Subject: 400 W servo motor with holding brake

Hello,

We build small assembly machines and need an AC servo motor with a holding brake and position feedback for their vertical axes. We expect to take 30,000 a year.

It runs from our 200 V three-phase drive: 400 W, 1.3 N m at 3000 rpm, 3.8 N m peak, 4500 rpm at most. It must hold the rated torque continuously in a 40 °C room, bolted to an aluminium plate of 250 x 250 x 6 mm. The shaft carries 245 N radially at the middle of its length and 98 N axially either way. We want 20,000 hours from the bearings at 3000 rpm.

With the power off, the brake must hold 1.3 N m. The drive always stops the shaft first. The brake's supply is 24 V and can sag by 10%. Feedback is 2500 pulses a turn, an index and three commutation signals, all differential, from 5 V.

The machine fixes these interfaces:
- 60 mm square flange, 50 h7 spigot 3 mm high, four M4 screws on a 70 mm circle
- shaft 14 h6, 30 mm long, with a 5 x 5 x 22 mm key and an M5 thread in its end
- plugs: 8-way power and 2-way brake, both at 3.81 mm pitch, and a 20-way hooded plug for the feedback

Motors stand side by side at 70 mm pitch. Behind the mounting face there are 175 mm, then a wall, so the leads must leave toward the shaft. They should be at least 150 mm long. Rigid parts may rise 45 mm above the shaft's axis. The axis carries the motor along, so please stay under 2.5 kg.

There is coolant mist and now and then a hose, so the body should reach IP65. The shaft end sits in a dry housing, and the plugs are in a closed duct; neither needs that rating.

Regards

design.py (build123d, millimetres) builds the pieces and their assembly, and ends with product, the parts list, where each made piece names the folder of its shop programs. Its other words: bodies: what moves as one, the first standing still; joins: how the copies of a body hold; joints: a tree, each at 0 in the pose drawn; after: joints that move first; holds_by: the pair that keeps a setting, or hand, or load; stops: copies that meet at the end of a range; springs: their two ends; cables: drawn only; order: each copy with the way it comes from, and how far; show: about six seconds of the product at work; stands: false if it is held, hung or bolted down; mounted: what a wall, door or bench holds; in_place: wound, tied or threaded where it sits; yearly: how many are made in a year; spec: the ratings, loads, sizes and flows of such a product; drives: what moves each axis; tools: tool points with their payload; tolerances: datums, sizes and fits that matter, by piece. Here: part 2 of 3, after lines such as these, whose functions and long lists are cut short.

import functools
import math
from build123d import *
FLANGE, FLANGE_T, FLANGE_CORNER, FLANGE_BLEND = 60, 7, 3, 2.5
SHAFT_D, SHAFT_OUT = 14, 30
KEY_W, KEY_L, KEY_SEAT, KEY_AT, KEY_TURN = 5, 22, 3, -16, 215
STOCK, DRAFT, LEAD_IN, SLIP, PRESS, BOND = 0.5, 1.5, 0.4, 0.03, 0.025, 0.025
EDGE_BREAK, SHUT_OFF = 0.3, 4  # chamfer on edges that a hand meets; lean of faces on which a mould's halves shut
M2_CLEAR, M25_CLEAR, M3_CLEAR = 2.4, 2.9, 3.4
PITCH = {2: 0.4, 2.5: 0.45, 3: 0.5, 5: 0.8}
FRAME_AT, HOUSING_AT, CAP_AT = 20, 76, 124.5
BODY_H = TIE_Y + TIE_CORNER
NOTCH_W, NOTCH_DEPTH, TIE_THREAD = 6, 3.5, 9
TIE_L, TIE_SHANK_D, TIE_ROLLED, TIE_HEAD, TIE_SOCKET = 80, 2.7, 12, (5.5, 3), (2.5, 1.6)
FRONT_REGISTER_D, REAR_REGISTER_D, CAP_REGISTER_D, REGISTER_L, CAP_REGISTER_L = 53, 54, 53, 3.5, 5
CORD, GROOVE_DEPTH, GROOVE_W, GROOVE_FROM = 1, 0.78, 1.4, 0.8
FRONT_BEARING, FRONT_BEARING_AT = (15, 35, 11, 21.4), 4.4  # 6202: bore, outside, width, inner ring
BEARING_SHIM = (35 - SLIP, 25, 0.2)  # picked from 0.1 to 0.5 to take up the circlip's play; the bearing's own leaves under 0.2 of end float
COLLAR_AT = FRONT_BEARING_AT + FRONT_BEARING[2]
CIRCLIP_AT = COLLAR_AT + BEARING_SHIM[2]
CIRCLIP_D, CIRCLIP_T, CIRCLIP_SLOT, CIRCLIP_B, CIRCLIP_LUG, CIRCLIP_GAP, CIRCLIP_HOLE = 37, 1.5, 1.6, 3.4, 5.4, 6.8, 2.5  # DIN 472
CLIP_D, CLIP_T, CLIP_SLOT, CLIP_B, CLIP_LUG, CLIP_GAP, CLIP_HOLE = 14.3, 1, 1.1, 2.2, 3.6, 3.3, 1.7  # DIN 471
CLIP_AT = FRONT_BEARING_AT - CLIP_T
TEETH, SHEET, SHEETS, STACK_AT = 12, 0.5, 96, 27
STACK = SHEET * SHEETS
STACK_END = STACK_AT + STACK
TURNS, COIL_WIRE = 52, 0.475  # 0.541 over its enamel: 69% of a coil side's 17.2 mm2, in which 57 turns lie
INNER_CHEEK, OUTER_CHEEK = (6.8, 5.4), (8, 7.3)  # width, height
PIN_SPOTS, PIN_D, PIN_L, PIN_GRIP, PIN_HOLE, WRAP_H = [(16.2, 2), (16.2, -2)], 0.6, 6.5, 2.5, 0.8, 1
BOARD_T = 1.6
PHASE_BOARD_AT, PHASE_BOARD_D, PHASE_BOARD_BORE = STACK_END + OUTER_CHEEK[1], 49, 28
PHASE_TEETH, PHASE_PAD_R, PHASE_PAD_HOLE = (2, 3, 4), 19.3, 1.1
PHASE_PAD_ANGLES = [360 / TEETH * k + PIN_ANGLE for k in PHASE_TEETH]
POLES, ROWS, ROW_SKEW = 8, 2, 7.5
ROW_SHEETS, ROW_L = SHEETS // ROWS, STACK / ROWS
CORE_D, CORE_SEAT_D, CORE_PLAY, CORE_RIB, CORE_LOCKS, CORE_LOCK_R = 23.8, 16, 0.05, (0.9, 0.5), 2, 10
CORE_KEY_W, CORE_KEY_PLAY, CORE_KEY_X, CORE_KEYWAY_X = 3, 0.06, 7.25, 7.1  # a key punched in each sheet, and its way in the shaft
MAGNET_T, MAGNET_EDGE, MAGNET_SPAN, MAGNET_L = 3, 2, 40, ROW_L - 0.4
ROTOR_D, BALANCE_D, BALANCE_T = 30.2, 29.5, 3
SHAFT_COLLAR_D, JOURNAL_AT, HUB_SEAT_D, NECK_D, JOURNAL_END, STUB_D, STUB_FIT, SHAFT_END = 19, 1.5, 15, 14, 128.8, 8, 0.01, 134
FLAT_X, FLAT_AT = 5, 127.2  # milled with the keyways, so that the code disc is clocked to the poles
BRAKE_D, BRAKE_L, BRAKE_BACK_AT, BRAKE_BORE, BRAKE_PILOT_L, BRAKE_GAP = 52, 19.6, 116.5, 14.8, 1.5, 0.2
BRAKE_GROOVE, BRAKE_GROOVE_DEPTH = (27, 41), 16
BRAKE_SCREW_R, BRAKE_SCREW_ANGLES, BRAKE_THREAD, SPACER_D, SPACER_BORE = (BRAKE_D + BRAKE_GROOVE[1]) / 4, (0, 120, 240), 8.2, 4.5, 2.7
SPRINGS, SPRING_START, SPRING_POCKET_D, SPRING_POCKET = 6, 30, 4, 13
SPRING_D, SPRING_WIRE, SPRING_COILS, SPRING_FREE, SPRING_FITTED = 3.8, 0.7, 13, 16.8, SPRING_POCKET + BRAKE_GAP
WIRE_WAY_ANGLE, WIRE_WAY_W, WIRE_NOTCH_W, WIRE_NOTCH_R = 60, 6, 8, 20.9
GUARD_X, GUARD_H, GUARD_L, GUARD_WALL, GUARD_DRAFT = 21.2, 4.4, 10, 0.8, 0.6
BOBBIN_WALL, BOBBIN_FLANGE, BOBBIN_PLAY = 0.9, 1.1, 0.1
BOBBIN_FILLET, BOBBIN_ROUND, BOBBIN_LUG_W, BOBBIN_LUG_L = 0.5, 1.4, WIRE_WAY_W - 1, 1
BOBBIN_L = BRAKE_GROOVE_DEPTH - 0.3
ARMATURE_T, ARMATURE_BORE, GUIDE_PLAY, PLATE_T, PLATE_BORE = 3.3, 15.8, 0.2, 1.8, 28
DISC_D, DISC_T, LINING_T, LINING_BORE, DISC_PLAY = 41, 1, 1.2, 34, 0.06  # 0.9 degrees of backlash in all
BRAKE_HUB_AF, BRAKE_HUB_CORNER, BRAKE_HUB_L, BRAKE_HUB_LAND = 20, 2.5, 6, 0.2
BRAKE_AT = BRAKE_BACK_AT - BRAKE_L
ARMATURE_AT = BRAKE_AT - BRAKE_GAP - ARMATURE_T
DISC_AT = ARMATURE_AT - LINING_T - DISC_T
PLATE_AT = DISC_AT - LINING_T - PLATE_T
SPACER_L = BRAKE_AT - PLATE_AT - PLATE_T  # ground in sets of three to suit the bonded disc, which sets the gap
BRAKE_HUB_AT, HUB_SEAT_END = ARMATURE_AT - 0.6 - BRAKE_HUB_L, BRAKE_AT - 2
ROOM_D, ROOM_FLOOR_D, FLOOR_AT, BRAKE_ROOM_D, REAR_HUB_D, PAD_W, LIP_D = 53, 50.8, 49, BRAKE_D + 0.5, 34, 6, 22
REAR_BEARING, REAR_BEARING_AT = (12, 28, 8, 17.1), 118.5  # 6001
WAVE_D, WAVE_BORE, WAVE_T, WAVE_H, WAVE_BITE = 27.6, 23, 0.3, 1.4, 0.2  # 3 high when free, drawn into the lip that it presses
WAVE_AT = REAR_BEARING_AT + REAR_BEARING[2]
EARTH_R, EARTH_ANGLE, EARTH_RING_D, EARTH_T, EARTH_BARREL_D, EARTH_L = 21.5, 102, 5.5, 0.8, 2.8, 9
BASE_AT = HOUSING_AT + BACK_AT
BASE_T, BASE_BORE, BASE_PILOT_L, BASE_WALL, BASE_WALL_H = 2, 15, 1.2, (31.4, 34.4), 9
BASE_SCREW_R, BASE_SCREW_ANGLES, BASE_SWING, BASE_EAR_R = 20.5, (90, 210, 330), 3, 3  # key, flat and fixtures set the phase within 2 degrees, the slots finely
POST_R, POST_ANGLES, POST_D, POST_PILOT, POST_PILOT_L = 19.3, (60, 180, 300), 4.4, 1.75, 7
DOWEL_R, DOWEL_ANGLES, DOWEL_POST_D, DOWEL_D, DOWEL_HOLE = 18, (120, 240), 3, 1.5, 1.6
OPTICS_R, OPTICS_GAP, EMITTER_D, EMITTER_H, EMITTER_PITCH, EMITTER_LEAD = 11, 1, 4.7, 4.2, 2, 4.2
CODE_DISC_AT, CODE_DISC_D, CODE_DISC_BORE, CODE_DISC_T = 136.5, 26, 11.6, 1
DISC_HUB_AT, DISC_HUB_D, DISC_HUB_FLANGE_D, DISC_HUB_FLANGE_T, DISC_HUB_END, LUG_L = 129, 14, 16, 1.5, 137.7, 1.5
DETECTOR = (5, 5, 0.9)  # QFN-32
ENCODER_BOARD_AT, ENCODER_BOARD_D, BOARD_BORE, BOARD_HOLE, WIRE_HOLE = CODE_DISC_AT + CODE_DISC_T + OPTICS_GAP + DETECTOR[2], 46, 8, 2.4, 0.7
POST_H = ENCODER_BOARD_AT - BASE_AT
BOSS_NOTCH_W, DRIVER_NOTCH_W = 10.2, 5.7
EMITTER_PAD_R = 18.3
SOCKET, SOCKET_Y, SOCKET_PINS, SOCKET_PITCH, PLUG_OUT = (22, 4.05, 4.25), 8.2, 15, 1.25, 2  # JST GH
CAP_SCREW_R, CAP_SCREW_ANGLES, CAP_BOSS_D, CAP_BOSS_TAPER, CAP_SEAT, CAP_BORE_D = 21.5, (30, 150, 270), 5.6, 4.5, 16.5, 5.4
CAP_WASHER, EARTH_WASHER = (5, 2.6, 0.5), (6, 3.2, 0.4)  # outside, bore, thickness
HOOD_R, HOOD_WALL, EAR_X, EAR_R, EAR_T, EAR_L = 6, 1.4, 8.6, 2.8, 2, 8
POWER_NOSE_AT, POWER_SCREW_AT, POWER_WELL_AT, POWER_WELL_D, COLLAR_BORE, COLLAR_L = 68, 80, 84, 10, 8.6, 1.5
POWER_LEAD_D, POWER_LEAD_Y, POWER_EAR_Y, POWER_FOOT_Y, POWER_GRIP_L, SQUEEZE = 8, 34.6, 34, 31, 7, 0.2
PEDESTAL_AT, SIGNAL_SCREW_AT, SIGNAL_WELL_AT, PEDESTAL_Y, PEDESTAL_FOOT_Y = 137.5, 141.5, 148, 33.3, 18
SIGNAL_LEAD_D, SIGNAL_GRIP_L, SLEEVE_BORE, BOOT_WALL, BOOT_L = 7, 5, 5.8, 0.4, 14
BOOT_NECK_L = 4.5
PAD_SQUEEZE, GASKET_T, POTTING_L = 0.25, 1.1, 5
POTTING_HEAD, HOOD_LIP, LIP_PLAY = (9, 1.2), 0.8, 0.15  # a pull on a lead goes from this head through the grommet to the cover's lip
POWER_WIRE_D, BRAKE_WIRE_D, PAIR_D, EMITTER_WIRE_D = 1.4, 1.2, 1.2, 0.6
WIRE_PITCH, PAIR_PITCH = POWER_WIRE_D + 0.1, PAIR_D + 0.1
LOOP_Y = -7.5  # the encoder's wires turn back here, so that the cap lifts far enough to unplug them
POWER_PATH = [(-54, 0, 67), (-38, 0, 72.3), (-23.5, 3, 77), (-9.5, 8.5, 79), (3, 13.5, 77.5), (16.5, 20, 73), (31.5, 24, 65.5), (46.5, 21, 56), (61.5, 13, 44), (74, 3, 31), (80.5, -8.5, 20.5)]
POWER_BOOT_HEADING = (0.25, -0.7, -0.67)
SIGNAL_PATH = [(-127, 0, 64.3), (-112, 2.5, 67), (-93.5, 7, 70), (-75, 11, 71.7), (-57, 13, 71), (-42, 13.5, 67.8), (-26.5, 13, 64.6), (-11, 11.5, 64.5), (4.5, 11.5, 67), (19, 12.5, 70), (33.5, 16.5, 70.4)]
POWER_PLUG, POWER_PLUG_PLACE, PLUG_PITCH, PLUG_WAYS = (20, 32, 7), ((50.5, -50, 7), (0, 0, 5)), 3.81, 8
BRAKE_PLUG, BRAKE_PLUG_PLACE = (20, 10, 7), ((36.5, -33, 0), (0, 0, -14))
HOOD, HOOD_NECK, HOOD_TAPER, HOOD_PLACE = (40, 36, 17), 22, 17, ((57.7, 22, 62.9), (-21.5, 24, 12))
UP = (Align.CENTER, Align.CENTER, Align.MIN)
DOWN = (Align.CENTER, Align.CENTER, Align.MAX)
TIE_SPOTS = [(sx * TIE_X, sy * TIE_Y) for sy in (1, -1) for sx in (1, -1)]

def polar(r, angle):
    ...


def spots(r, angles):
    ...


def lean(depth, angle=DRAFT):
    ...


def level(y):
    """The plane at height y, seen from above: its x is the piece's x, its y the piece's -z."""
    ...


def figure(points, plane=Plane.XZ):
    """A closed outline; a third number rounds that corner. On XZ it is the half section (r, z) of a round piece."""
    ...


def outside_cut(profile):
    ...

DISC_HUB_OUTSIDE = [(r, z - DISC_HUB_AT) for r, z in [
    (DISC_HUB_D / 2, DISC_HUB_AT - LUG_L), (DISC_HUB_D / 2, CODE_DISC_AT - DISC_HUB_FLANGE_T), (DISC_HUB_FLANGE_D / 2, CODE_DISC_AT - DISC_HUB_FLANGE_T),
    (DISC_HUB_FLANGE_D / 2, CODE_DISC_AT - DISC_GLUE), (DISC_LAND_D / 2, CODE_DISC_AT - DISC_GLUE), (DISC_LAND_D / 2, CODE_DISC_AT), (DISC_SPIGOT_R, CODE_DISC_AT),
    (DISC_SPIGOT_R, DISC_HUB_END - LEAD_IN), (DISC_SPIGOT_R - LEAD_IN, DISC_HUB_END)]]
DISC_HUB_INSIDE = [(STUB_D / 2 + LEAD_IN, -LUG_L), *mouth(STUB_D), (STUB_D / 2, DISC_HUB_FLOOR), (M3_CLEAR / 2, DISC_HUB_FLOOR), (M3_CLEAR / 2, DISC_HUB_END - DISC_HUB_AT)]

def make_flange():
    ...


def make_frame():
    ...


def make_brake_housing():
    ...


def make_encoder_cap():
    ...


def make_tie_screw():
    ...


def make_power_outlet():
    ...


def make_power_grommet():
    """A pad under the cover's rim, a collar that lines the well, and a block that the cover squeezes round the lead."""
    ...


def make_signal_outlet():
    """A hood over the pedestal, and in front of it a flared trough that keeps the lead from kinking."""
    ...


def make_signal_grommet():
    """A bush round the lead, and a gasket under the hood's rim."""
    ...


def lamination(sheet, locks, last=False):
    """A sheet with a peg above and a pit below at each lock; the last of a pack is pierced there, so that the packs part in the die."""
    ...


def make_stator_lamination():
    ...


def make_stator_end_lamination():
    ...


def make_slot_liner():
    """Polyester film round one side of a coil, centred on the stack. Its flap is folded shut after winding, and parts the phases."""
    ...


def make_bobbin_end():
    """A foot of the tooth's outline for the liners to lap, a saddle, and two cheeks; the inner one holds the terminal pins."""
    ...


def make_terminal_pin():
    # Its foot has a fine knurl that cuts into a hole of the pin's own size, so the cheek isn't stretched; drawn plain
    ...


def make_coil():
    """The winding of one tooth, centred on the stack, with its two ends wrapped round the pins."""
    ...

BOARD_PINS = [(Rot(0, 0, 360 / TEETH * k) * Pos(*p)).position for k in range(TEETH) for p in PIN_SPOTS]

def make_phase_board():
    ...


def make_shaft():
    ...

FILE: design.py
def rotor_sheet():
    """A ring with a low rib between each two magnets. Its key lies half the skew off a pole, so the second pack is the first turned over."""
    with BuildSketch() as sheet:
        Circle(CORE_D / 2)
        with PolarLocations(CORE_D / 2, POLES, 180 / POLES + ROW_SKEW / 2):
            Rectangle(2 * CORE_RIB[1], CORE_RIB[0])
        Circle(CORE_SEAT_D / 2, mode=Mode.SUBTRACT)
        with Locations((CORE_KEY_X + 1, 0)):
            RectangleRounded(2, CORE_KEY_W - CORE_KEY_PLAY, SHEET / 2)
    return sheet.face()


ROTOR_LOCKS = spots(CORE_LOCK_R, [ROW_SKEW / 2 + 90 + 360 / CORE_LOCKS * k for k in range(CORE_LOCKS)])


def make_rotor_lamination():
    return lamination(rotor_sheet(), ROTOR_LOCKS)


def make_rotor_end_lamination():
    return lamination(rotor_sheet(), ROTOR_LOCKS, last=True)


def magnet_section():
    r, half = CORE_D / 2, MAGNET_SPAN / 2
    with BuildSketch() as section:
        with BuildLine():
            ThreePointArc(polar(r, -half), (r, 0), polar(r, half))
            Line(polar(r, half), polar(r + MAGNET_EDGE, half))
            ThreePointArc(polar(r + MAGNET_EDGE, half), (r + MAGNET_T, 0), polar(r + MAGNET_EDGE, -half))
            Line(polar(r + MAGNET_EDGE, -half), polar(r, -half))
        make_face()
    return section.face()


def make_magnet():
    with BuildPart() as magnet:
        extrude(magnet_section(), amount=MAGNET_L, dir=(0, 0, 1))
    return magnet.part


def make_rotor_band():
    """Glass tape round one row of magnets; its resin fills the valleys between them."""
    with BuildPart() as band:
        with BuildSketch():
            Circle(ROTOR_D / 2)
            Circle(CORE_D / 2 + MAGNET_EDGE + 0.1, mode=Mode.SUBTRACT)
            with PolarLocations(0, POLES):
                add(magnet_section(), mode=Mode.SUBTRACT)
        extrude(amount=MAGNET_L)
    return band.part


def ring(outer, bore, thick):
    with BuildPart() as part:
        with BuildSketch():
            Circle(outer / 2)
            Circle(bore / 2, mode=Mode.SUBTRACT)
        extrude(amount=thick)
    return part.part


def make_balance_plate():
    return ring(BALANCE_D, CORE_SEAT_D, BALANCE_T)


# ---------------------------------------------------------------- brake

def magnet_body_sheet():
    """Outline of the magnet body, with the slot for its leads and the earth wire."""
    with BuildSketch() as outline:
        Circle(BRAKE_D / 2)
        Circle(BRAKE_BORE / 2, mode=Mode.SUBTRACT)
        with PolarLocations(BRAKE_GROOVE[1] / 2 - 1, 1, WIRE_WAY_ANGLE):
            Rectangle(BRAKE_D / 4, WIRE_WAY_W, align=(Align.MIN, Align.CENTER), mode=Mode.SUBTRACT)
    return outline.face()


MAGNET_BODY_BACK = [((REAR_BEARING[1] - SLIP) / 2, BRAKE_L), ((REAR_BEARING[1] - SLIP) / 2, BRAKE_L + BRAKE_PILOT_L - LEAD_IN), (REAR_BEARING[1] / 2 - LEAD_IN, BRAKE_L + BRAKE_PILOT_L)]
SPRING_SPOTS = spots(BRAKE_SCREW_R, [SPRING_START + 360 / SPRINGS * k for k in range(SPRINGS)])


def make_magnet_body():
    with BuildPart() as body:
        extrude(magnet_body_sheet(), amount=BRAKE_L + BRAKE_PILOT_L, dir=(0, 0, 1))
        revolve(outside_cut(MAGNET_BODY_BACK), Axis.Z, mode=Mode.SUBTRACT)  # pilot in the bearing's seat
        add(ring(BRAKE_GROOVE[1], BRAKE_GROOVE[0], BRAKE_GROOVE_DEPTH), mode=Mode.SUBTRACT)
        with Locations(SPRING_SPOTS):
            Cylinder(SPRING_POCKET_D / 2, SPRING_POCKET, align=UP, mode=Mode.SUBTRACT)
        with Locations(spots(BRAKE_SCREW_R, BRAKE_SCREW_ANGLES)):
            Cylinder((2.5 - PITCH[2.5]) / 2, BRAKE_L, align=UP, mode=Mode.SUBTRACT)
            with Locations((0, 0, 0), (0, 0, BRAKE_L - BRAKE_THREAD)):  # tapped from both faces
                Cylinder(2.5 / 2, BRAKE_THREAD, align=UP, mode=Mode.SUBTRACT)
    return body.part


BOBBIN_BORE, BOBBIN_D = BRAKE_GROOVE[0] + 2 * BOBBIN_PLAY, BRAKE_GROOVE[1] - 2 * BOBBIN_PLAY
BOBBIN_CORE_D, BOBBIN_TAPER = BOBBIN_BORE + 2 * BOBBIN_WALL + 0.2, 0.15
WINDING_ROOM = [(BOBBIN_D / 2, BOBBIN_FLANGE - BOBBIN_TAPER), (BOBBIN_CORE_D / 2, BOBBIN_FLANGE, BOBBIN_FILLET),
                (BOBBIN_CORE_D / 2, BOBBIN_L - BOBBIN_FLANGE, BOBBIN_FILLET), (BOBBIN_D / 2, BOBBIN_L - BOBBIN_FLANGE + BOBBIN_TAPER)]


def make_brake_bobbin():
    """A lug on the rear flange lies in the magnet body's slot: it turns the leads to the slot, and the gate's stub on its tip stands free."""
    with BuildPart() as bobbin:
        revolve(figure([(BOBBIN_BORE / 2 + BOBBIN_TAPER, 0, BOBBIN_ROUND), (BOBBIN_D / 2, 0), *WINDING_ROOM, (BOBBIN_D / 2, BOBBIN_L), (BOBBIN_BORE / 2, BOBBIN_L, BOBBIN_ROUND)]), Axis.Z)
        with BuildSketch(Plane.XY.offset(BOBBIN_L)), Locations((BOBBIN_D / 2, 0)):
            RectangleRounded(2 * BOBBIN_LUG_L, BOBBIN_LUG_W, BOBBIN_FILLET)
        extrude(amount=BOBBIN_TAPER - BOBBIN_FLANGE)
    return bobbin.part


def make_brake_coil():
    with BuildPart() as coil:
        revolve(figure(WINDING_ROOM), Axis.Z)
        Cylinder(BOBBIN_D / 2 - BOBBIN_PLAY, BOBBIN_L, align=UP, mode=Mode.INTERSECT)
    return coil.part


def brake_sheet(bore, notch):
    """A brake plate, notched at the three screws and at the wire way."""
    with BuildSketch() as sheet:
        Circle(BRAKE_D / 2)
        Circle(bore / 2, mode=Mode.SUBTRACT)
        with PolarLocations(BRAKE_SCREW_R + notch / 2, len(BRAKE_SCREW_ANGLES), BRAKE_SCREW_ANGLES[0]):
            SlotCenterToCenter(notch, notch, mode=Mode.SUBTRACT)
        with PolarLocations(WIRE_NOTCH_R + WIRE_NOTCH_W, 1, WIRE_WAY_ANGLE):
            RectangleRounded(2 * WIRE_NOTCH_W, WIRE_NOTCH_W, 1.5, mode=Mode.SUBTRACT)
    return sheet.face()


def make_armature():
    with BuildPart() as armature:
        extrude(brake_sheet(ARMATURE_BORE, SPACER_D + GUIDE_PLAY), amount=ARMATURE_T, dir=(0, 0, 1))
    return armature.part


def make_fixed_plate():
    with BuildPart() as plate:
        extrude(brake_sheet(PLATE_BORE, M25_CLEAR), amount=PLATE_T, dir=(0, 0, 1))
    return plate.part


def guard_block(wall):
    """The guard's outside, or with a wall taken off, its inside; sides and ends lean in toward its floor."""
    with BuildPart() as block:
        for depth in (0, GUARD_H - wall):
            with BuildSketch(Plane.YZ.offset(GUARD_H - depth)):
                Rectangle(WIRE_WAY_W - BOND - 2 * wall - 2 * lean(depth, GUARD_DRAFT), GUARD_L - 2 * lean(depth, SHUT_OFF))
        loft(ruled=True)
    return block.part


def make_lead_guard():
    """A channel, open outward, that keeps the brake's leads and the earth wire off the disc and the armature."""
    with BuildPart() as guard:
        add(guard_block(0))
        add(guard_block(GUARD_WALL), mode=Mode.SUBTRACT)
    return guard.part


def make_spacer():
    return ring(SPACER_D, SPACER_BORE, SPACER_L)


def make_brake_spring():
    return ring(SPRING_D, SPRING_D - 2 * SPRING_WIRE, SPRING_FITTED)


def hub_square(play=0):
    with BuildSketch() as square:
        RectangleRounded(BRAKE_HUB_AF + 2 * play, BRAKE_HUB_AF + 2 * play, BRAKE_HUB_CORNER + play)
    return square.face()


def make_brake_disc():
    with BuildPart() as disc:
        Cylinder(DISC_D / 2, DISC_T, align=UP)
        extrude(hub_square(DISC_PLAY), amount=DISC_T, mode=Mode.SUBTRACT)
    return disc.part


def make_lining():
    return ring(DISC_D, LINING_BORE, LINING_T)


def make_brake_hub():
    with BuildPart() as hub:
        extrude(hub_square(), amount=BRAKE_HUB_L - LEAD_IN)
        extrude(Pos(0, 0, BRAKE_HUB_L - LEAD_IN) * hub_square(-BRAKE_HUB_LAND), amount=LEAD_IN, taper=45)  # finds the disc's square
        Cylinder(HUB_SEAT_D / 2, BRAKE_HUB_L, align=UP, mode=Mode.SUBTRACT)
    return hub.part


# ---------------------------------------------------------------- encoder

def make_encoder_base():
    """Plate with pilot, dust wall, emitter seat, three posts, two dowels for the board and three slotted ears for phasing."""
    wall_in, wall_out = (d / 2 for d in BASE_WALL)
    with BuildPart() as base:
        revolve(figure([(BASE_BORE / 2, BASE_T), (BASE_BORE / 2, 0), (LIP_D / 2 - 1.5, 0), (LIP_D / 2 - 1.5, -BASE_PILOT_L), (LIP_D / 2 - 0.35, -BASE_PILOT_L), (LIP_D / 2 - 0.05, 0.3 - BASE_PILOT_L),
                        (LIP_D / 2 - 0.05, 0), (wall_out, 0), (wall_out - lean(BASE_WALL_H, 1), BASE_WALL_H), (wall_in + lean(BASE_WALL_H, 1), BASE_WALL_H), (wall_in, BASE_T, 0.5)]), Axis.Z)
        with BuildSketch():
            for angle in BASE_SCREW_ANGLES:
                SlotArc(CenterArc((0, 0), BASE_SCREW_R - 1, angle - BASE_SWING, 2 * BASE_SWING, mode=Mode.PRIVATE), 2 * BASE_EAR_R + 2)
                SlotArc(CenterArc((0, 0), BASE_SCREW_R, angle - BASE_SWING, 2 * BASE_SWING, mode=Mode.PRIVATE), M25_CLEAR, mode=Mode.SUBTRACT)
        extrude(amount=BASE_T)
        with BuildSketch(Plane.XY.offset(POST_H)), PolarLocations(POST_R - 0.4, len(POST_ANGLES), POST_ANGLES[0]):
            SlotCenterToCenter(0.8, POST_D)
        extrude(amount=-POST_H, taper=-1)
        with BuildSketch(Plane.XY.offset(POST_H)), Locations(spots(POST_R, POST_ANGLES)):
            Circle(POST_PILOT / 2 + 0.05)
        extrude(amount=-POST_PILOT_L, taper=0.6, mode=Mode.SUBTRACT)
        with BuildSketch(Plane.XY.offset(POST_H)), Locations(spots(DOWEL_R, DOWEL_ANGLES)):
            Circle(DOWEL_POST_D / 2)
        extrude(amount=-POST_H, taper=-1)
        with Locations([(*p, POST_H) for p in spots(DOWEL_R, DOWEL_ANGLES)]):
            Cylinder(DOWEL_D / 2, BOARD_T + LEAD_IN, align=UP)
        chamfer(base.edges().group_by(Axis.Z)[-1], 0.3)
        with Locations((OPTICS_R, 0, BASE_T)):
            Cylinder(EMITTER_D / 2 + 1, 2, align=UP)
            Cylinder(EMITTER_D / 2 + 0.05, 2, align=UP, mode=Mode.SUBTRACT)
        with BuildSketch(Plane.XY.offset(BASE_T)), Locations((OPTICS_R, 0)):  # way out for the emitter's leads
            Rectangle(wall_out - OPTICS_R + 0.3, EMITTER_PITCH + 1.2, align=(Align.MIN, Align.CENTER))
        extrude(amount=BASE_WALL_H, taper=-1, mode=Mode.SUBTRACT)
    return base.part


def make_disc_hub():
    """Seats on the shaft's end; a lug on its front face lies on the shaft's flat."""
    with BuildPart() as hub:
        revolve(figure(DISC_HUB_OUTSIDE + DISC_HUB_INSIDE[::-1]), Axis.Z)
        with Locations((FLAT_X + SLIP, 0)):
            Box(2 * DISC_HUB_D, 2 * DISC_HUB_D, LUG_L, align=(Align.MAX, Align.CENTER, Align.MAX), mode=Mode.SUBTRACT)
    return hub.part


def make_code_disc():
    return ring(CODE_DISC_D, CODE_DISC_BORE, CODE_DISC_T)


def make_emitter():
    with BuildPart() as emitter:
        Cylinder(EMITTER_D / 2, EMITTER_H, align=UP)
        fillet(emitter.edges().sort_by(Axis.Z)[-1], 1.5)
        with Locations([(0, s * EMITTER_PITCH / 2, 0.3) for s in (1, -1)]):
            Box(EMITTER_LEAD, 0.5, 0.4, align=(Align.MIN, Align.CENTER, Align.MIN))
    return emitter.part


def make_detector():
    with BuildPart() as detector:
        Box(*DETECTOR, align=DOWN)
    return detector.part


EMITTER_PADS = [(EMITTER_PAD_R, s * EMITTER_PITCH / 2) for s in (1, -1)]


def encoder_board_sheet():
    """Notched for the cap's bosses, and for a driver on the base screws, over the whole swing."""
    with BuildSketch() as sheet:
        Circle(ENCODER_BOARD_D / 2)
        for r, angles, width in ((CAP_SCREW_R, CAP_SCREW_ANGLES, BOSS_NOTCH_W), (BASE_SCREW_R, BASE_SCREW_ANGLES, DRIVER_NOTCH_W)):
            with PolarLocations(r + width / 2, len(angles), angles[0]):
                SlotCenterToCenter(width, width, mode=Mode.SUBTRACT)
        Circle(BOARD_BORE / 2, mode=Mode.SUBTRACT)
    return sheet.face()


def make_encoder_board():
    with BuildPart() as board:
        extrude(encoder_board_sheet(), amount=BOARD_T, dir=(0, 0, 1))
        with Locations(spots(POST_R, POST_ANGLES)):
            Cylinder(BOARD_HOLE / 2, BOARD_T, align=UP, mode=Mode.SUBTRACT)
        with Locations(spots(DOWEL_R, DOWEL_ANGLES)):
            Cylinder(DOWEL_HOLE / 2, BOARD_T, align=UP, mode=Mode.SUBTRACT)
        with Locations(EMITTER_PADS):
            Cylinder(WIRE_HOLE / 2, BOARD_T, align=UP, mode=Mode.SUBTRACT)
    return board.part


def socket_plug_body(play, length):
    """The plug's section, keyed by a rib off centre; it reaches from the socket's back wall toward +y."""
    with BuildPart() as body:
        with BuildSketch(level(1 - SOCKET[1] / 2)), Locations((0, -SOCKET[2] / 2)):
            Rectangle(SOCKET[0] - 1.2 + play, SOCKET[2] - 1.2 + play)
            with Locations((SOCKET[0] / 4, -0.4)):
                Rectangle(1 + play, SOCKET[2] - 1.4 + play)
        extrude(amount=length)
    return body.part


def make_board_socket():
    with BuildPart() as socket:
        Box(*SOCKET, align=UP)
        add(socket_plug_body(0.04, SOCKET[1]), mode=Mode.SUBTRACT)
    return socket.part


def make_board_plug():
    return socket_plug_body(0, SOCKET[1] - 1 + PLUG_OUT)


# ---------------------------------------------------------------- plugs and standard parts

def plug_block(size, ways):
    """A flat crimp housing: contacts toward -x, wires from +x."""
    length, width, height = size
    with BuildPart() as block:
        Box(*size, align=UP)
        fillet(block.edges().filter_by(Axis.X), 0.5)
        for s, side, depth in ((-1, 2, 6), (1, 2.8, 3)):
            with Locations((s * (length - depth) / 2, 0, height / 2)), GridLocations(0, PLUG_PITCH, 1, ways):
                Box(depth, side, side + 0.6, mode=Mode.SUBTRACT)
        with Locations((-2, 0, height)), GridLocations(0, PLUG_PITCH, 1, ways - 1):
            Box(length - 4, 0.7, 0.8, mode=Mode.SUBTRACT)
    return block.part


def make_power_plug():
    length, width, height = POWER_PLUG
    lever = [(-length / 2, width / 2 - 1), (-length / 2, width / 2 + 0.5), (2, width / 2 + 1.5), (3, width / 2 + 0.8), (5.5, width / 2 + 6, 0.8), (8.5, width / 2 + 6, 0.8), (8, width / 2 + 2.5),
             (length / 2, width / 2 + 2.5), (length / 2, width / 2 - 1)]
    with BuildPart() as plug:
        add(plug_block(POWER_PLUG, PLUG_WAYS))
        for s in (1, -1):  # latch levers
            extrude(figure([(p[0], s * p[1], *p[2:]) for p in lever], Plane.XY.offset(1)), amount=height - 2)
    return plug.part


def make_brake_plug():
    length, width, height = BRAKE_PLUG
    with BuildPart() as plug:
        add(plug_block(BRAKE_PLUG, 2))
        with Locations((-length / 2 + 5, -width / 2, height / 2)):  # latch
            Box(8, 2.4, 3)
    return plug.part


HOOD_LATCH_X, HOOD_SCREW_X, HOOD_SCREW_Y, HOOD_ENTRY = 29, 10.5, 10, 3


def make_encoder_plug():
    """The hood: cable entry at the origin, contacts toward +x, a clamp screw and a latch in each narrow side."""
    length, width, thick = HOOD
    plan = [(0, HOOD_NECK / 2), (HOOD_TAPER, width / 2), (length, width / 2)]
    with BuildPart() as shell:
        extrude(figure(plan + [(x, -y) for x, y in reversed(plan)], Plane.XY), amount=thick / 2, both=True)
        fillet(shell.edges(), 0.8)
        with Locations([(HOOD_SCREW_X, s * (HOOD_SCREW_Y + width / 2), 0) for s in (1, -1)]):
            Box(10, width, 7, mode=Mode.SUBTRACT)
        with Locations([(HOOD_LATCH_X, s * width / 2, 0) for s in (1, -1)]):
            Box(6, 5, thick - 2.6, mode=Mode.SUBTRACT)
        with Locations((length, 0, 0)):
            Box(8, width - 9, 10, mode=Mode.SUBTRACT)
        with BuildSketch(Plane.YZ.offset(length - 4)), GridLocations(2.4, 3.6, 10, 2):
            Circle(0.6)
        extrude(amount=-3, mode=Mode.SUBTRACT)
        with BuildSketch(Plane.YZ):
            Circle(SIGNAL_LEAD_D / 2 + BOOT_WALL)
        extrude(amount=HOOD_ENTRY, mode=Mode.SUBTRACT)
    return shell.part


def make_plug_latch():
    with BuildPart() as latch:
        with BuildSketch(), Locations((0, 0)):
            with GridLocations(2.6, 0, 2, 1), Locations((0, 1.6)):
                Circle(0.9)
            Rectangle(4.6, 1.3, align=(Align.CENTER, Align.MIN))
        extrude(amount=HOOD[2] / 2 - 2, both=True)
    return latch.part


def make_plug_screw():
    with BuildPart() as head:
        Cylinder(1.8, 1.6, align=UP)
        fillet(head.edges().sort_by(Axis.Z)[-1], 0.5)
        with Locations((0, 0, 1.6)):
            Box(2.4, 0.6, 1.6, mode=Mode.SUBTRACT)
            Box(0.6, 2.4, 1.6, mode=Mode.SUBTRACT)
    return head.part


def make_screw(d, length, head_d, head_h, crown, socket=0):
    """A machine screw with a hexagon socket, or else a cross recess."""
    with BuildPart() as screw:
        tip = 0.12 * d
        revolve(figure([(0, -length), (d / 2 - tip, -length), (d / 2, tip - length), (d / 2, 0), (head_d / 2, 0), (head_d / 2, head_h, crown), (0, head_h)]), Axis.Z)
        with BuildSketch(Plane.XY.offset(head_h)):
            if socket:
                RegularPolygon(socket / 2, 6, major_radius=False)
            else:
                Rectangle(head_d / 2, d / 4)
                Rectangle(d / 4, head_d / 2)
        extrude(amount=-0.55 * head_h, mode=Mode.SUBTRACT)
    return screw.part


def make_bearing_inner(size):
    bore, _, width, land = size
    with BuildPart() as inner:
        add(ring(land, bore, width))
        chamfer(inner.edges().filter_by(GeomType.CIRCLE).group_by(SortBy.RADIUS)[0], 0.3)
    return inner.part


def make_bearing_outer(size):
    _, outside, width, land = size
    with BuildPart() as outer:
        add(ring(outside, land + 0.1, width))
        chamfer(outer.edges().filter_by(GeomType.CIRCLE).group_by(SortBy.RADIUS)[-1], 0.3)
    return outer.part


def make_circlip():
    outer = CIRCLIP_D / 2
    reach, across = outer - CIRCLIP_LUG + CIRCLIP_HOLE, CIRCLIP_GAP / 2 + CIRCLIP_HOLE
    turn = math.asin(across / reach)
    with BuildPart() as clip:
        with BuildSketch() as flat:
            Circle(outer + CIRCLIP_B)
            with Locations((0, -0.2 * CIRCLIP_B)):
                Circle(outer - 0.8 * CIRCLIP_B, mode=Mode.SUBTRACT)
            with Locations(Rot(0, 0, math.degrees(turn))), Locations((-CIRCLIP_GAP / 4, -outer)):
                Rectangle(2 * CIRCLIP_HOLE + CIRCLIP_GAP / 2, 2 * CIRCLIP_LUG)
            mirror(about=Plane.YZ)
            Circle(outer, mode=Mode.INTERSECT)
            Rectangle(CIRCLIP_GAP, 2 * outer, align=(Align.CENTER, Align.MAX), mode=Mode.SUBTRACT)
            fillet(flat.vertices(), 0.2 * CIRCLIP_B)
            with Locations([(s * across, -reach * math.cos(turn)) for s in (-1, 1)]):
                Circle(CIRCLIP_HOLE / 2, mode=Mode.SUBTRACT)
        extrude(amount=CIRCLIP_T)
    return clip.part


def make_shaft_clip():
    inner, across = CLIP_D / 2, CLIP_GAP / 2 + CLIP_HOLE
    with BuildPart() as clip:
        with BuildSketch() as flat:
            with Locations((0, 0.2 * CLIP_B)):
                Circle(inner + 0.8 * CLIP_B)
            with Locations([(s * across, -0.6 * inner) for s in (-1, 1)]):
                Rectangle(2 * CLIP_HOLE, inner + CLIP_LUG, align=(Align.CENTER, Align.MAX))
            Circle(inner + CLIP_LUG, mode=Mode.INTERSECT)
            Circle(inner, mode=Mode.SUBTRACT)
            Rectangle(CLIP_GAP, inner + 2 * CLIP_LUG, align=(Align.CENTER, Align.MAX), mode=Mode.SUBTRACT)
            fillet(flat.vertices(), 0.15 * CLIP_B)
            with Locations([(s * across, -math.sqrt((inner + CLIP_LUG - CLIP_HOLE) ** 2 - across**2)) for s in (-1, 1)]):
                Circle(CLIP_HOLE / 2, mode=Mode.SUBTRACT)
        extrude(amount=CLIP_T)
    return clip.part


def make_wave_washer():
    rise = (WAVE_H + WAVE_BITE - WAVE_T) / 2
    rims = [Edge.make_spline([(*polar(d / 2, a), rise + polar(rise, 3 * a)[0]) for a in range(0, 360, 10)], periodic=True) for d in (WAVE_BORE, WAVE_D)]
    with BuildPart() as washer:
        extrude(Face.make_surface_from_curves(*rims), amount=WAVE_T, dir=(0, 0, 1))
    return washer.part


def make_o_ring(d):
    with BuildPart() as o_ring:
        Torus((d - CORD) / 2, CORD / 2)
    return o_ring.part


def make_key():
    with BuildPart() as key:
        with BuildSketch():
            SlotOverall(KEY_L, KEY_W)
        extrude(amount=KEY_W)
        chamfer(key.faces().sort_by(Axis.Z)[0].edges() + key.faces().sort_by(Axis.Z)[-1].edges(), 0.3)
    return key.part


def make_earth_terminal():
    with BuildPart() as terminal:
        with BuildSketch():
            Circle(EARTH_RING_D / 2)
            Rectangle(EARTH_L - 2, EARTH_BARREL_D - 0.4, align=(Align.MIN, Align.CENTER))
            Circle(EARTH_WASHER[1] / 2, mode=Mode.SUBTRACT)
        extrude(amount=EARTH_T)
        with BuildSketch(Plane.YZ.offset(EARTH_L / 2)), Locations((0, EARTH_BARREL_D / 2 + 0.1)):
            Circle(EARTH_BARREL_D / 2)
        extrude(amount=EARTH_L / 2)
    return terminal.part


# ---------------------------------------------------------------- places

MOTOR = Location(Plane((0, 0, FLANGE / 2), x_dir=(0, -1, 0), z_dir=(-1, 0, 0)))
FLIP = Rot(180, 0, 0)
ON_TOP = Rot(-90, 0, 0)


def at(z, x=0, y=0, turn=0):
    return MOTOR * Pos(x, y, z) * Rot(0, 0, turn)


def on_rotor(z, turn=0):
    return at(z, turn=KEY_TURN + turn)


TOOTH_TURNS = [360 / TEETH * k for k in range(TEETH)]
STACK_MIDDLE = STACK_AT + STACK / 2
ROW_PLACES = [on_rotor(STACK_AT), on_rotor(STACK_END) * FLIP]
MAGNET_PLACES = [row * Rot(0, 0, ROW_SKEW / 2 + 360 / POLES * k) for row in ROW_PLACES for k in range(POLES)]
FLOOR = HOUSING_AT + FLOOR_AT
BOBBIN_AT = BRAKE_AT + BRAKE_GROOVE_DEPTH - BOBBIN_L
BOARD_TOP = ENCODER_BOARD_AT + BOARD_T
EARTH_WAY = Vector(polar(BRAKE_D / 2 - 1.5, WIRE_WAY_ANGLE))
EARTH_SPOT = Vector(polar(EARTH_R, EARTH_ANGLE))
EARTH_HEADING = (EARTH_WAY - EARTH_SPOT).normalized()
EARTH = at(FLOOR, EARTH_SPOT.X, EARTH_SPOT.Y, math.degrees(math.atan2(EARTH_HEADING.Y, EARTH_HEADING.X))) * FLIP
POWER_PLUG_AT, BRAKE_PLUG_AT, HOOD_AT = Location(*POWER_PLUG_PLACE), Location(*BRAKE_PLUG_PLACE), Location(*HOOD_PLACE)
SEAL_AT = GROOVE_FROM + GROOVE_W / 2
POWER_SLEEVE_AT, SIGNAL_SLEEVE_AT = POWER_NOSE_AT + POWER_GRIP_L, PEDESTAL_AT + SIGNAL_GRIP_L


def motor_point(x, y, z):
    return (MOTOR * Pos(x, y, z)).position


def heading_of(place):
    return (place * Pos(1, 0, 0)).position - place.position


def lead_path(start, grip, points, heading):
    """Straight through the grommet, then a free curve up to the boot."""
    mouth_point = start + Vector(grip + 1, 0, 0)
    return Wire([Edge.make_line(start, mouth_point), Edge.make_spline([mouth_point, *points], [Vector(1, 0, 0), Vector(heading).normalized()], scale=False)])


POWER_LEAD = lead_path(motor_point(0, POWER_LEAD_Y, POWER_SLEEVE_AT), POWER_GRIP_L, POWER_PATH, POWER_BOOT_HEADING)
SIGNAL_LEAD = lead_path(motor_point(0, PEDESTAL_Y, SIGNAL_SLEEVE_AT), SIGNAL_GRIP_L, [*SIGNAL_PATH, (HOOD_AT * Pos(HOOD_ENTRY - BOOT_L, 0, 0)).position], heading_of(HOOD_AT))

def sleeve(path, d, neck=0):
    """Coated braid along the path, from its start as the origin, closed by a heat-shrunk boot, which may neck down onto the wires."""
    path = Pos(-(path @ 0)) * path
    with BuildPart() as braid:
        with BuildSketch(Plane(path @ 0, z_dir=path % 0)):
            Circle(d / 2)
            Circle(SLEEVE_BORE / 2, mode=Mode.SUBTRACT)
        sweep(path=path)
        r, bore = d / 2 + BOOT_WALL, SLEEVE_BORE / 2 + 0.15
        tip = [(r, BOOT_L - neck - 1), (bore + BOOT_WALL, BOOT_L - neck), (bore + BOOT_WALL, BOOT_L)] if neck else [(r, BOOT_L)]
        revolve(Plane(path @ 1, z_dir=path % 1) * figure([(bore, -0.5), (r, -0.5), *tip, (bore, BOOT_L)]), Axis(path @ 1, path % 1))
    return braid.part


def make_power_sleeve():
    return sleeve(POWER_LEAD, POWER_LEAD_D, BOOT_NECK_L)


def make_potting(wire_d, pitch, columns, foot):
    """Resin round two rows of wires in a sleeve's inner end, with a head that caps the braid and stands behind the grommet."""
    with BuildPart() as resin:
        Cylinder(POTTING_HEAD[0] / 2, POTTING_HEAD[1], align=UP)
        split(bisect_by=level(-foot), keep=Keep.TOP)
        Cylinder(SLEEVE_BORE / 2 - BOND, POTTING_L, align=DOWN)
        with GridLocations(pitch, pitch, columns, 2):
            Cylinder(wire_d / 2, 2 * POTTING_L, mode=Mode.SUBTRACT)
    return resin.part


def make_signal_sleeve():
    return sleeve(SIGNAL_LEAD, SIGNAL_LEAD_D)


if __name__ == "__main__":
    stator_lamination, rotor_lamination, slot_liner, bobbin_end, coil = make_stator_lamination(), make_rotor_lamination(), make_slot_liner(), make_bobbin_end(), make_coil()
    stator_end_lamination, rotor_end_lamination, terminal_pin = make_stator_end_lamination(), make_rotor_end_lamination(), make_terminal_pin()
    magnet, rotor_band, balance_plate, lining, spacer, brake_spring = make_magnet(), make_rotor_band(), make_balance_plate(), make_lining(), make_spacer(), make_brake_spring()
    tie_screw, brake_screw, cap_screw = make_tie_screw(), make_screw(2.5, 20, 4.5, 2.5, 0.25, 2), make_screw(2.5, 16, 4.5, 2.5, 0.25, 2)
    plate_screw, base_screw, board_screw = make_screw(2.5, 16, 4.7, 1.4, 1.15, 1.5), make_screw(2.5, 6, 5, 2.1, 1.2), make_screw(2.2, 6.5, 4.2, 1.8, 0.8)
    outlet_screw = make_screw(2, 6, 4, 1.6, 1)
    o_ring, cap_washer, plug_latch, plug_screw = make_o_ring(FRONT_REGISTER_D), ring(*CAP_WASHER), make_plug_latch(), make_plug_screw()
    assembly = Compound(children=[
        at(0) * make_flange(),  # Flange-1
        at(FRAME_AT) * make_frame(),  # Frame-1
        at(HOUSING_AT) * make_brake_housing(),  # Brake housing-1
        at(CAP_AT) * make_encoder_cap(),  # Encoder cap-1
        *[at(z + SEAL_AT) * o_ring for z in (FRAME_AT, BASE_AT - REGISTER_L)],  # End seal
        at(HOUSING_AT + SEAL_AT) * make_o_ring(REAR_REGISTER_D),  # Middle seal-1
        *[at(NOTCH_DEPTH, *p) * FLIP * tie_screw for p in TIE_SPOTS],  # Tie screw
        *[at(CAP_AT + CAP_SEAT, *p) * cap_washer for p in spots(CAP_SCREW_R, CAP_SCREW_ANGLES)],  # Cap washer
        *[at(CAP_AT + CAP_SEAT + CAP_WASHER[2], *p) * cap_screw for p in spots(CAP_SCREW_R, CAP_SCREW_ANGLES)],  # Cap screw
        at(POWER_WELL_AT, 0, POWER_LEAD_Y) * make_power_outlet(),  # Power outlet-1
        at(POWER_WELL_AT, 0, POWER_LEAD_Y) * make_power_grommet(),  # Power grommet-1
        at(SIGNAL_WELL_AT, 0, PEDESTAL_Y) * make_signal_outlet(),  # Signal outlet-1
        at(SIGNAL_WELL_AT, 0, PEDESTAL_Y) * make_signal_grommet(),  # Signal grommet-1
        *[at(z, s * EAR_X, y + EAR_T) * ON_TOP * outlet_screw for z, y in ((POWER_SCREW_AT, POWER_EAR_Y), (SIGNAL_SCREW_AT, PEDESTAL_Y)) for s in (1, -1)],  # Outlet screw
        *[at(STACK_AT + SHEET * i, turn=t) * stator_lamination for t in TOOTH_TURNS for i in range(SHEETS - 1)],  # Stator lamination
        *[at(STACK_END - SHEET, turn=t) * stator_end_lamination for t in TOOTH_TURNS],  # Stator end lamination
        *[at(STACK_MIDDLE, turn=t) * side * slot_liner for t in TOOTH_TURNS for side in (Rot(), FLIP)],  # Slot liner
        *[at(z, turn=t) * side * bobbin_end for t in TOOTH_TURNS for z, side in ((STACK_AT, FLIP), (STACK_END, Rot()))],  # Bobbin end
        *[at(STACK_END + INNER_CHEEK[1] - PIN_GRIP, p.X, p.Y) * terminal_pin for p in BOARD_PINS],  # Terminal pin
        *[at(STACK_MIDDLE, turn=t) * coil for t in TOOTH_TURNS],  # Stator coil
        at(PHASE_BOARD_AT) * make_phase_board(),  # Phase board-1
        on_rotor(0) * make_shaft(),  # Shaft-1
        on_rotor(KEY_AT) * Pos(SHAFT_D / 2 - KEY_SEAT, 0) * Rot(0, 90, 0) * make_key(),  # Key-1
        *[row * Pos(0, 0, SHEET * i) * rotor_lamination for row in ROW_PLACES for i in range(ROW_SHEETS - 1)],  # Rotor lamination
        *[row * Pos(0, 0, ROW_L - SHEET) * rotor_end_lamination for row in ROW_PLACES],  # Rotor end lamination
        *[place * magnet for place in MAGNET_PLACES],  # Rotor magnet
        *[place * rotor_band for place in MAGNET_PLACES[::POLES]],  # Rotor band
        *[on_rotor(z) * balance_plate for z in (STACK_AT - BALANCE_T, STACK_END)],  # Balance plate
        on_rotor(FRONT_BEARING_AT) * make_bearing_inner(FRONT_BEARING),  # Front bearing inner-1
        at(FRONT_BEARING_AT) * make_bearing_outer(FRONT_BEARING),  # Front bearing outer-1
        at(COLLAR_AT) * ring(*BEARING_SHIM),  # Bearing shim-1
        at(CIRCLIP_AT) * make_circlip(),  # Circlip-1
        on_rotor(CLIP_AT) * make_shaft_clip(),  # Shaft circlip-1
        on_rotor(REAR_BEARING_AT) * make_bearing_inner(REAR_BEARING),  # Rear bearing inner-1
        at(REAR_BEARING_AT) * make_bearing_outer(REAR_BEARING),  # Rear bearing outer-1
        at(WAVE_AT) * make_wave_washer(),  # Wave washer-1
        at(BRAKE_AT) * make_magnet_body(),  # Magnet body-1
        at(BOBBIN_AT, turn=WIRE_WAY_ANGLE) * make_brake_bobbin(),  # Brake bobbin-1
        at(BOBBIN_AT) * make_brake_coil(),  # Brake coil-1
        *[at(BRAKE_AT - BRAKE_GAP, *p) * brake_spring for p in SPRING_SPOTS],  # Brake spring
        at(ARMATURE_AT) * make_armature(),  # Armature-1
        on_rotor(DISC_AT) * make_brake_disc(),  # Brake disc-1
        *[on_rotor(z) * lining for z in (DISC_AT - LINING_T, DISC_AT + DISC_T)],  # Lining
        on_rotor(BRAKE_HUB_AT) * make_brake_hub(),  # Brake hub-1
        at(PLATE_AT) * make_fixed_plate(),  # Fixed plate-1
        at(PLATE_AT + PLATE_T + GUARD_L / 2, *polar(GUARD_X, WIRE_WAY_ANGLE), WIRE_WAY_ANGLE) * make_lead_guard(),  # Lead guard-1
        *[at(PLATE_AT + PLATE_T, *p) * spacer for p in spots(BRAKE_SCREW_R, BRAKE_SCREW_ANGLES)],  # Spacer
        *[at(PLATE_AT, *p) * FLIP * plate_screw for p in spots(BRAKE_SCREW_R, BRAKE_SCREW_ANGLES)],  # Plate screw
        *[at(BASE_AT, *p) * brake_screw for p in spots(BRAKE_SCREW_R, BRAKE_SCREW_ANGLES)],  # Brake screw
        EARTH * make_earth_terminal(),  # Earth terminal-1
        EARTH * Pos(0, 0, EARTH_T) * ring(*EARTH_WASHER),  # Earth washer-1
        EARTH * Pos(0, 0, EARTH_T + EARTH_WASHER[2]) * make_screw(3, 5, 5.6, 2.4, 1.3),  # Earth screw-1
        at(BASE_AT) * make_encoder_base(),  # Encoder base-1
        *[at(BASE_AT + BASE_T, *p) * base_screw for p in spots(BASE_SCREW_R, BASE_SCREW_ANGLES)],  # Base screw
        at(BASE_AT + BASE_T, OPTICS_R) * make_emitter(),  # Emitter-1
        on_rotor(DISC_HUB_AT) * make_disc_hub(),  # Disc hub-1
        on_rotor(CODE_DISC_AT) * make_code_disc(),  # Code disc-1
        on_rotor(DISC_HUB_END) * make_screw(3, 8, 5.5, 3, 0.3, 2.5),  # Hub screw-1
        at(ENCODER_BOARD_AT) * make_encoder_board(),  # Encoder board-1
        at(ENCODER_BOARD_AT, OPTICS_R) * make_detector(),  # Detector-1
        *[at(BOARD_TOP, *p) * board_screw for p in spots(POST_R, POST_ANGLES)],  # Board screw
        at(BOARD_TOP, 0, SOCKET_Y, 180) * make_board_socket(),  # Board socket-1
        at(BOARD_TOP, 0, SOCKET_Y, 180) * make_board_plug(),  # Board plug-1
        Pos(POWER_LEAD @ 0) * make_power_sleeve(),  # Power sleeve-1
        Pos(SIGNAL_LEAD @ 0) * make_signal_sleeve(),  # Signal sleeve-1
        at(POWER_SLEEVE_AT, 0, POWER_LEAD_Y) * make_potting(POWER_WIRE_D, WIRE_PITCH, 3, POWER_LEAD_Y - POWER_FOOT_Y - PAD_SQUEEZE),  # Power potting-1
        at(SIGNAL_SLEEVE_AT, 0, PEDESTAL_Y) * make_potting(PAIR_D, PAIR_PITCH, 4, HOOD_R),  # Signal potting-1
        POWER_PLUG_AT * make_power_plug(),  # Power plug-1
        BRAKE_PLUG_AT * make_brake_plug(),  # Brake plug-1
        HOOD_AT * make_encoder_plug(),  # Encoder plug-1
        *[HOOD_AT * side * Pos(HOOD_LATCH_X, HOOD[1] / 2 - 2.5) * plug_latch for side in (Rot(), FLIP)],  # Plug latch
        *[HOOD_AT * side * Pos(HOOD_SCREW_X + 1.5, HOOD_SCREW_Y) * ON_TOP * plug_screw for side in (Rot(), FLIP)],  # Plug screw
    ])


# ---------------------------------------------------------------- wiring

PHASE_COLOURS, EARTH_COLOUR, BRAKE_COLOUR = ("#c4202a", "#ece8e0", "#1c1c1c"), "#1f7a4a", "#d0a420"
PAIR_COLOURS = ("#c4202a", "#2a50b0", "#e08a20", "#1f7a4a", "#d0a420", "#7a3fa0", "#ece8e0", "#8a8a8a")
INNER_ROW_AT, OUTER_ROW_AT = POWER_WELL_AT + 1.8, POWER_WELL_AT + 3.3


def station(point, heading):
    return ["housing", [round(v, 2) for v in point], [round(v, 3) for v in heading.normalized()]]


def bent(corners, radius):
    """A wire along straight runs, with a bend of that radius at each corner."""
    points = [motor_point(*c) for c in corners]
    way = [station(points[0], points[1] - points[0])]
    for a, b, c in zip(points, points[1:], points[2:]):
        into, out = (b - a).normalized(), (c - b).normalized()
        half = into.get_angle(out) / 2
        reach, sag = lean(radius, half), radius / math.cos(math.radians(half)) - radius
        way += [station(b - into * reach, into), station(b + (out - into).normalized() * sag, into + out), station(b + out * reach, out)]
    way.append(station(points[-1], points[-1] - points[-2]))
    return [s for s, before in zip(way, [None, *way]) if not before or math.dist(s[1], before[1]) > 0.4]


def sleeved(path, side, up, steps=24):
    """A wire that keeps its place in the bundle, from the grommet to the mouth of the boot."""
    across, way = Vector(0, -1, 0), []
    for k in range(1, steps + 1):
        heading = path % (k / steps)
        across = (across - heading * across.dot(heading)).normalized()
        point = path @ (k / steps) + across * side + across.cross(heading) * up
        way.append(station(point, heading))
    return way + [station(point + heading * BOOT_L, heading)]


def into_plug(place, size, y):
    """The last stations of a wire: straight into its cavity."""
    return [station((place * Pos(size[0] / 2 + out, y, size[2] / 2)).position, -heading_of(place)) for out in (0.5, -3)]


def wire(d, colour, through):
    return {"d": d, "finish": f"{colour} plastic", "through": through}


def power_wire(d, colour, inside, side, up, outside):
    """From its terminal up the well, through the sleeve and into a plug; the lower row of the bundle takes the inner bend."""
    row, top = INNER_ROW_AT if up < 0 else OUTER_ROW_AT, POWER_LEAD_Y + up
    return wire(d, colour, bent([*inside, (side, top, row), (side, top, POWER_SLEEVE_AT - POTTING_L)], 3 * d) + sleeved(POWER_LEAD, side, up) + outside)


def wiring():
    cables, low = [], FLOOR - EARTH_BARREL_D / 2 - 0.1
    for k, (colour, (x, y)) in enumerate(zip(PHASE_COLOURS, spots(PHASE_PAD_R, PHASE_PAD_ANGLES))):
        side = (1 - k) * WIRE_PITCH
        inside = [(x, y, PHASE_BOARD_AT + BOARD_T + POWER_WIRE_D / 2), (side, BODY_H - 4, INNER_ROW_AT)]  # its stripped end is bent into the board's hole
        cables.append(power_wire(POWER_WIRE_D, colour, inside, side, -WIRE_PITCH / 2, into_plug(POWER_PLUG_AT, POWER_PLUG, (k - 2.5) * PLUG_PITCH)))
    barrel = EARTH_SPOT + EARTH_HEADING * EARTH_L
    inside = [(barrel.X, barrel.Y, low), (EARTH_WAY.X, EARTH_WAY.Y, low), (EARTH_WAY.X, EARTH_WAY.Y, OUTER_ROW_AT), (WIRE_PITCH, EARTH_WAY.Y + 1.5, OUTER_ROW_AT)]
    cables.append(power_wire(POWER_WIRE_D, EARTH_COLOUR, inside, WIRE_PITCH, WIRE_PITCH / 2, into_plug(POWER_PLUG_AT, POWER_PLUG, PLUG_PITCH / 2)))
    for k, s in enumerate((-1, 1)):
        start, turn = ((Rot(0, 0, WIRE_WAY_ANGLE) * Pos(r, s * POWER_WIRE_D)).position for r in (BOBBIN_D / 2 - 0.1, BOBBIN_D / 2 + 3 * BRAKE_WIRE_D))
        side, z = -k * WIRE_PITCH, BOBBIN_AT + BOBBIN_L / 2
        inside = [(start.X, start.Y, z), (turn.X, turn.Y, z), (turn.X, turn.Y, OUTER_ROW_AT), (side, turn.Y + 1.5, OUTER_ROW_AT)]
        cables.append(power_wire(BRAKE_WIRE_D, BRAKE_COLOUR, inside, side, WIRE_PITCH / 2, into_plug(BRAKE_PLUG_AT, BRAKE_PLUG, s * PLUG_PITCH / 2)))
    for k, colour in enumerate(PAIR_COLOURS):
        x, y, z = (k - 3.5) * SOCKET_PINS * SOCKET_PITCH / len(PAIR_COLOURS), SOCKET_Y - SOCKET[1] / 2 - PLUG_OUT, BOARD_TOP + SOCKET[2] / 2
        side, up = (k // 2 - 1.5) * PAIR_PITCH, (k % 2 - 0.5) * PAIR_PITCH
        corners = [(x, y, z), (x, LOOP_Y, z), (x, LOOP_Y, z + 6.5 * PAIR_D), (side, PEDESTAL_FOOT_Y, SIGNAL_WELL_AT + up),
                   (side, PEDESTAL_Y + up, SIGNAL_WELL_AT + up), (side, PEDESTAL_Y + up, SIGNAL_SLEEVE_AT - POTTING_L)]
        cables.append(wire(PAIR_D, colour, bent(corners, 3 * PAIR_D) + sleeved(SIGNAL_LEAD, side, up)))
    for (x, y), colour in zip(EMITTER_PADS, PHASE_COLOURS[::2]):
        z = BASE_AT + BASE_T + 0.5
        cables.append(wire(EMITTER_WIRE_D, colour, bent([(OPTICS_R + EMITTER_LEAD, y, z), (x, y, z), (x, y, ENCODER_BOARD_AT)], 4 * EMITTER_WIRE_D)))
    return cables


# ---------------------------------------------------------------- product

FRONT, REAR, TOP = [1, 0, 0], [-1, 0, 0], [0, 0, 1]
IVORY, GREY = "#e8e4d2 paint", "#66686a plastic"


def copies(name, count, first=1):
    return [f"{name}-{first + k}" for k in range(count)]


def put(names, way=None, travel=0):
    names = [names] if isinstance(names, str) else names
    return {"put": names, "from": list(way), "travel": travel} if way else {"put": names}


def radial(angle):
    return [round(v, 4) for v in motor_point(*polar(1, angle), 0) - motor_point(0, 0, 0)]


def made(name, material, finish, **more):
    return {name: {"folder": name.lower().replace(" ", "_"), "material": material, "finish": finish, **more}}


def bought(name, what, finish, material=None, grams=None, **more):
    return {name: {"bought": what, "finish": finish, **({"material": material} if material else {}), **({"grams": grams} if grams else {}), **more}}


def pack(name, sheets, k):
    """The sheets of the k-th pack, from the first to its pierced last one."""
    return [*copies(f"{name} lamination", sheets - 1, k * (sheets - 1) + 1), f"{name} end lamination-{k + 1}"]


def interlocks(sheets):
    return [[a, b, "crimp"] for a, b in zip(sheets, sheets[1:])]


def stacked(sheets, way):
    """Done in the progressive die, which clinches each blank onto the pegs of the one before and hands out whole packs."""
    return [put(sheets[0]), *(put(sheet, way, 2) for sheet in sheets[1:])]


TOOTH_PACKS, ROTOR_PACKS = [pack("Stator", SHEETS, k) for k in range(TEETH)], [pack("Rotor", ROW_SHEETS, k) for k in range(ROWS)]
ROTOR_STACK, MAGNETS = [sheet for sheets in ROTOR_PACKS for sheet in sheets], copies("Rotor magnet", ROWS * POLES)


def tooth_joins(k):
    """The packs are laser-welded to a ring in the grooves at their backs; impregnating varnish holds liners, bobbins and coil."""
    stack, next_stack, coil = TOOTH_PACKS[k], TOOTH_PACKS[(k + 1) % TEETH], f"Stator coil-{k + 1}"
    liners, ends, pins = (copies(name, 2, 2 * k + 1) for name in ("Slot liner", "Bobbin end", "Terminal pin"))
    return [[stack[-1], next_stack[-1], "weld"],
            *interlocks(stack), [ends[0], stack[0], "glue"], [ends[1], stack[-1], "glue"], *([part, coil, "glue"] for part in liners + ends),
            *([pin, other, how] for pin in pins for other, how in ((ends[1], "press"), (coil, "solder"), ("Phase board-1", "solder")))]


def tooth_group(k):
    turn = TOOTH_TURNS[k]
    return {"group": f"tooth {k + 1}", "steps": [
        *stacked(TOOTH_PACKS[k], REAR), put(f"Bobbin end-{2 * k + 1}", FRONT, 5), put(f"Bobbin end-{2 * k + 2}", REAR, 5), put(copies("Terminal pin", 2, 2 * k + 1), REAR, 6),
        put(f"Slot liner-{2 * k + 1}", radial(turn + 90), 10), put(f"Slot liner-{2 * k + 2}", radial(turn - 90), 10), {"put": [f"Stator coil-{k + 1}"], "in_place": "wound"}]}


product = {
    "name": "AC servo motor 400 W with brake and encoder",
    "yearly": 30000,
    "pieces": {
        # The mounting face, the spigot, the joint faces and the earth's seat are masked and stay bare
        **made("Flange", "aluminium A380", IVORY, inside="aluminium"), **made("Frame", "aluminium 6063-T6", IVORY, inside="aluminium"),
        **made("Brake housing", "aluminium A380", IVORY, inside="aluminium"), **made("Encoder cap", "aluminium A380", IVORY, inside="aluminium"),
        **made("Tie screw", "bolt steel 23MnB4", "blackened steel", threads=[{"male": True, "d": 3, "pitch": 0.5, "from": [0, 0, TIE_ROLLED - TIE_L], "to": [0, 0, -TIE_L]}]),
        **made("Power outlet", "PBT-GF30 V0", GREY), **made("Signal outlet", "PBT-GF30 V0", GREY),
        **made("Power grommet", "rubber NBR", "#4a3c2a rubber"), **made("Signal grommet", "rubber NBR", "black rubber"),
        **made("Stator lamination", "electrical steel M400-50A", "#7d8188 steel"), **made("Stator end lamination", "electrical steel M400-50A", "#7d8188 steel"),
        **made("Slot liner", "PET", "#f2f0e6 plastic"), **made("Bobbin end", "PPS-GF40", "#e9e4d0 plastic"), **made("Phase board", "FR4", "green"),
        **made("Shaft", "steel C45", "steel"), **made("Rotor lamination", "electrical steel M400-50A", "#7d8188 steel"),
        **made("Rotor end lamination", "electrical steel M400-50A", "#7d8188 steel"), **made("Balance plate", "brass C260", "brass"),
        # The magnet body is of plain soft-magnetic iron powder, the linings of a filled phenolic friction compound
        **made("Magnet body", "sintered steel", "blackened steel"), **made("Brake bobbin", "PBT-GF30 V0", "#e9e4d0 plastic"),
        **made("Brake spring", "spring steel", "steel"), **made("Armature", "steel DC01", "zinc steel"), **made("Fixed plate", "steel DC01", "zinc steel"),
        **made("Brake disc", "stainless steel 430", "stainless steel"), **made("Lining", "bakelite", "#5a4430 plastic"),
        **made("Brake hub", "sintered steel", "steel"), **made("Spacer", "stainless steel 304", "stainless steel"), **made("Lead guard", "PBT-GF30 V0", "#e9e4d0 plastic"),
        **made("Encoder base", "PPS-GF40", "black plastic"), **made("Disc hub", "aluminium 6061-T6", "aluminium"), **made("Encoder board", "FR4", "green"),
        **bought("Stator coil", f"enamelled copper winding wire {COIL_WIRE} mm, grade 2, class F, {TURNS} turns, 2.6 A", "copper", "copper", 10.6),
        **bought("Terminal pin", "tinned brass bobbin pin 0.6 x 6.5 with knurled foot", "tin", "brass", 0.02),
        **bought("Brake coil", "enamelled copper winding wire 0.22 mm, grade 1, 1330 turns in layers, 24 V 0.36 A", "copper", "copper", 50),
        **bought("Rotor magnet", "sintered NdFeB arc magnet N42SH, 9.5 x 3 x 23.6, nickel plated", "nickel", "neodymium", 4.3),
        **bought("Rotor band", "resin-impregnated glass banding tape 0.2 mm", "#c9b878 plastic", "glass fibre", 2.5),
        **bought("Key", "parallel key DIN6885 A 5 x 5 x 22, steel C45", "bright steel", "steel C45", 4.1),
        # Shielded on both sides, greased, with C3 play
        **bought("Front bearing inner", "BEARING 6202 2Z C3", "steel", "steel"), **bought("Front bearing outer", "BEARING 6202 2Z C3", "steel", "steel"),
        **bought("Rear bearing inner", "BEARING 6001 2Z C3", "steel", "steel"), **bought("Rear bearing outer", "BEARING 6001 2Z C3", "steel", "steel"),
        **bought("Circlip", "bore circlip DIN 472 35 x 1.5, groove 37 x 1.6", "blackened spring steel", "spring steel", 3.3, flexible=True),
        **bought("Shaft circlip", "shaft circlip DIN 471 15 x 1, groove 14.3 x 1.1", "blackened spring steel", "spring steel", 0.72, flexible=True),
        **bought("Wave washer", "wave spring washer for bearing 6001, 27.6 x 23 x 0.3, free height 3, 40 N at 1.4", "bright steel", "spring steel", 0.43, flexible=True),
        **bought("End seal", "ORING 51x1", "black rubber"), **bought("Middle seal", "ORING 52x1", "black rubber"),
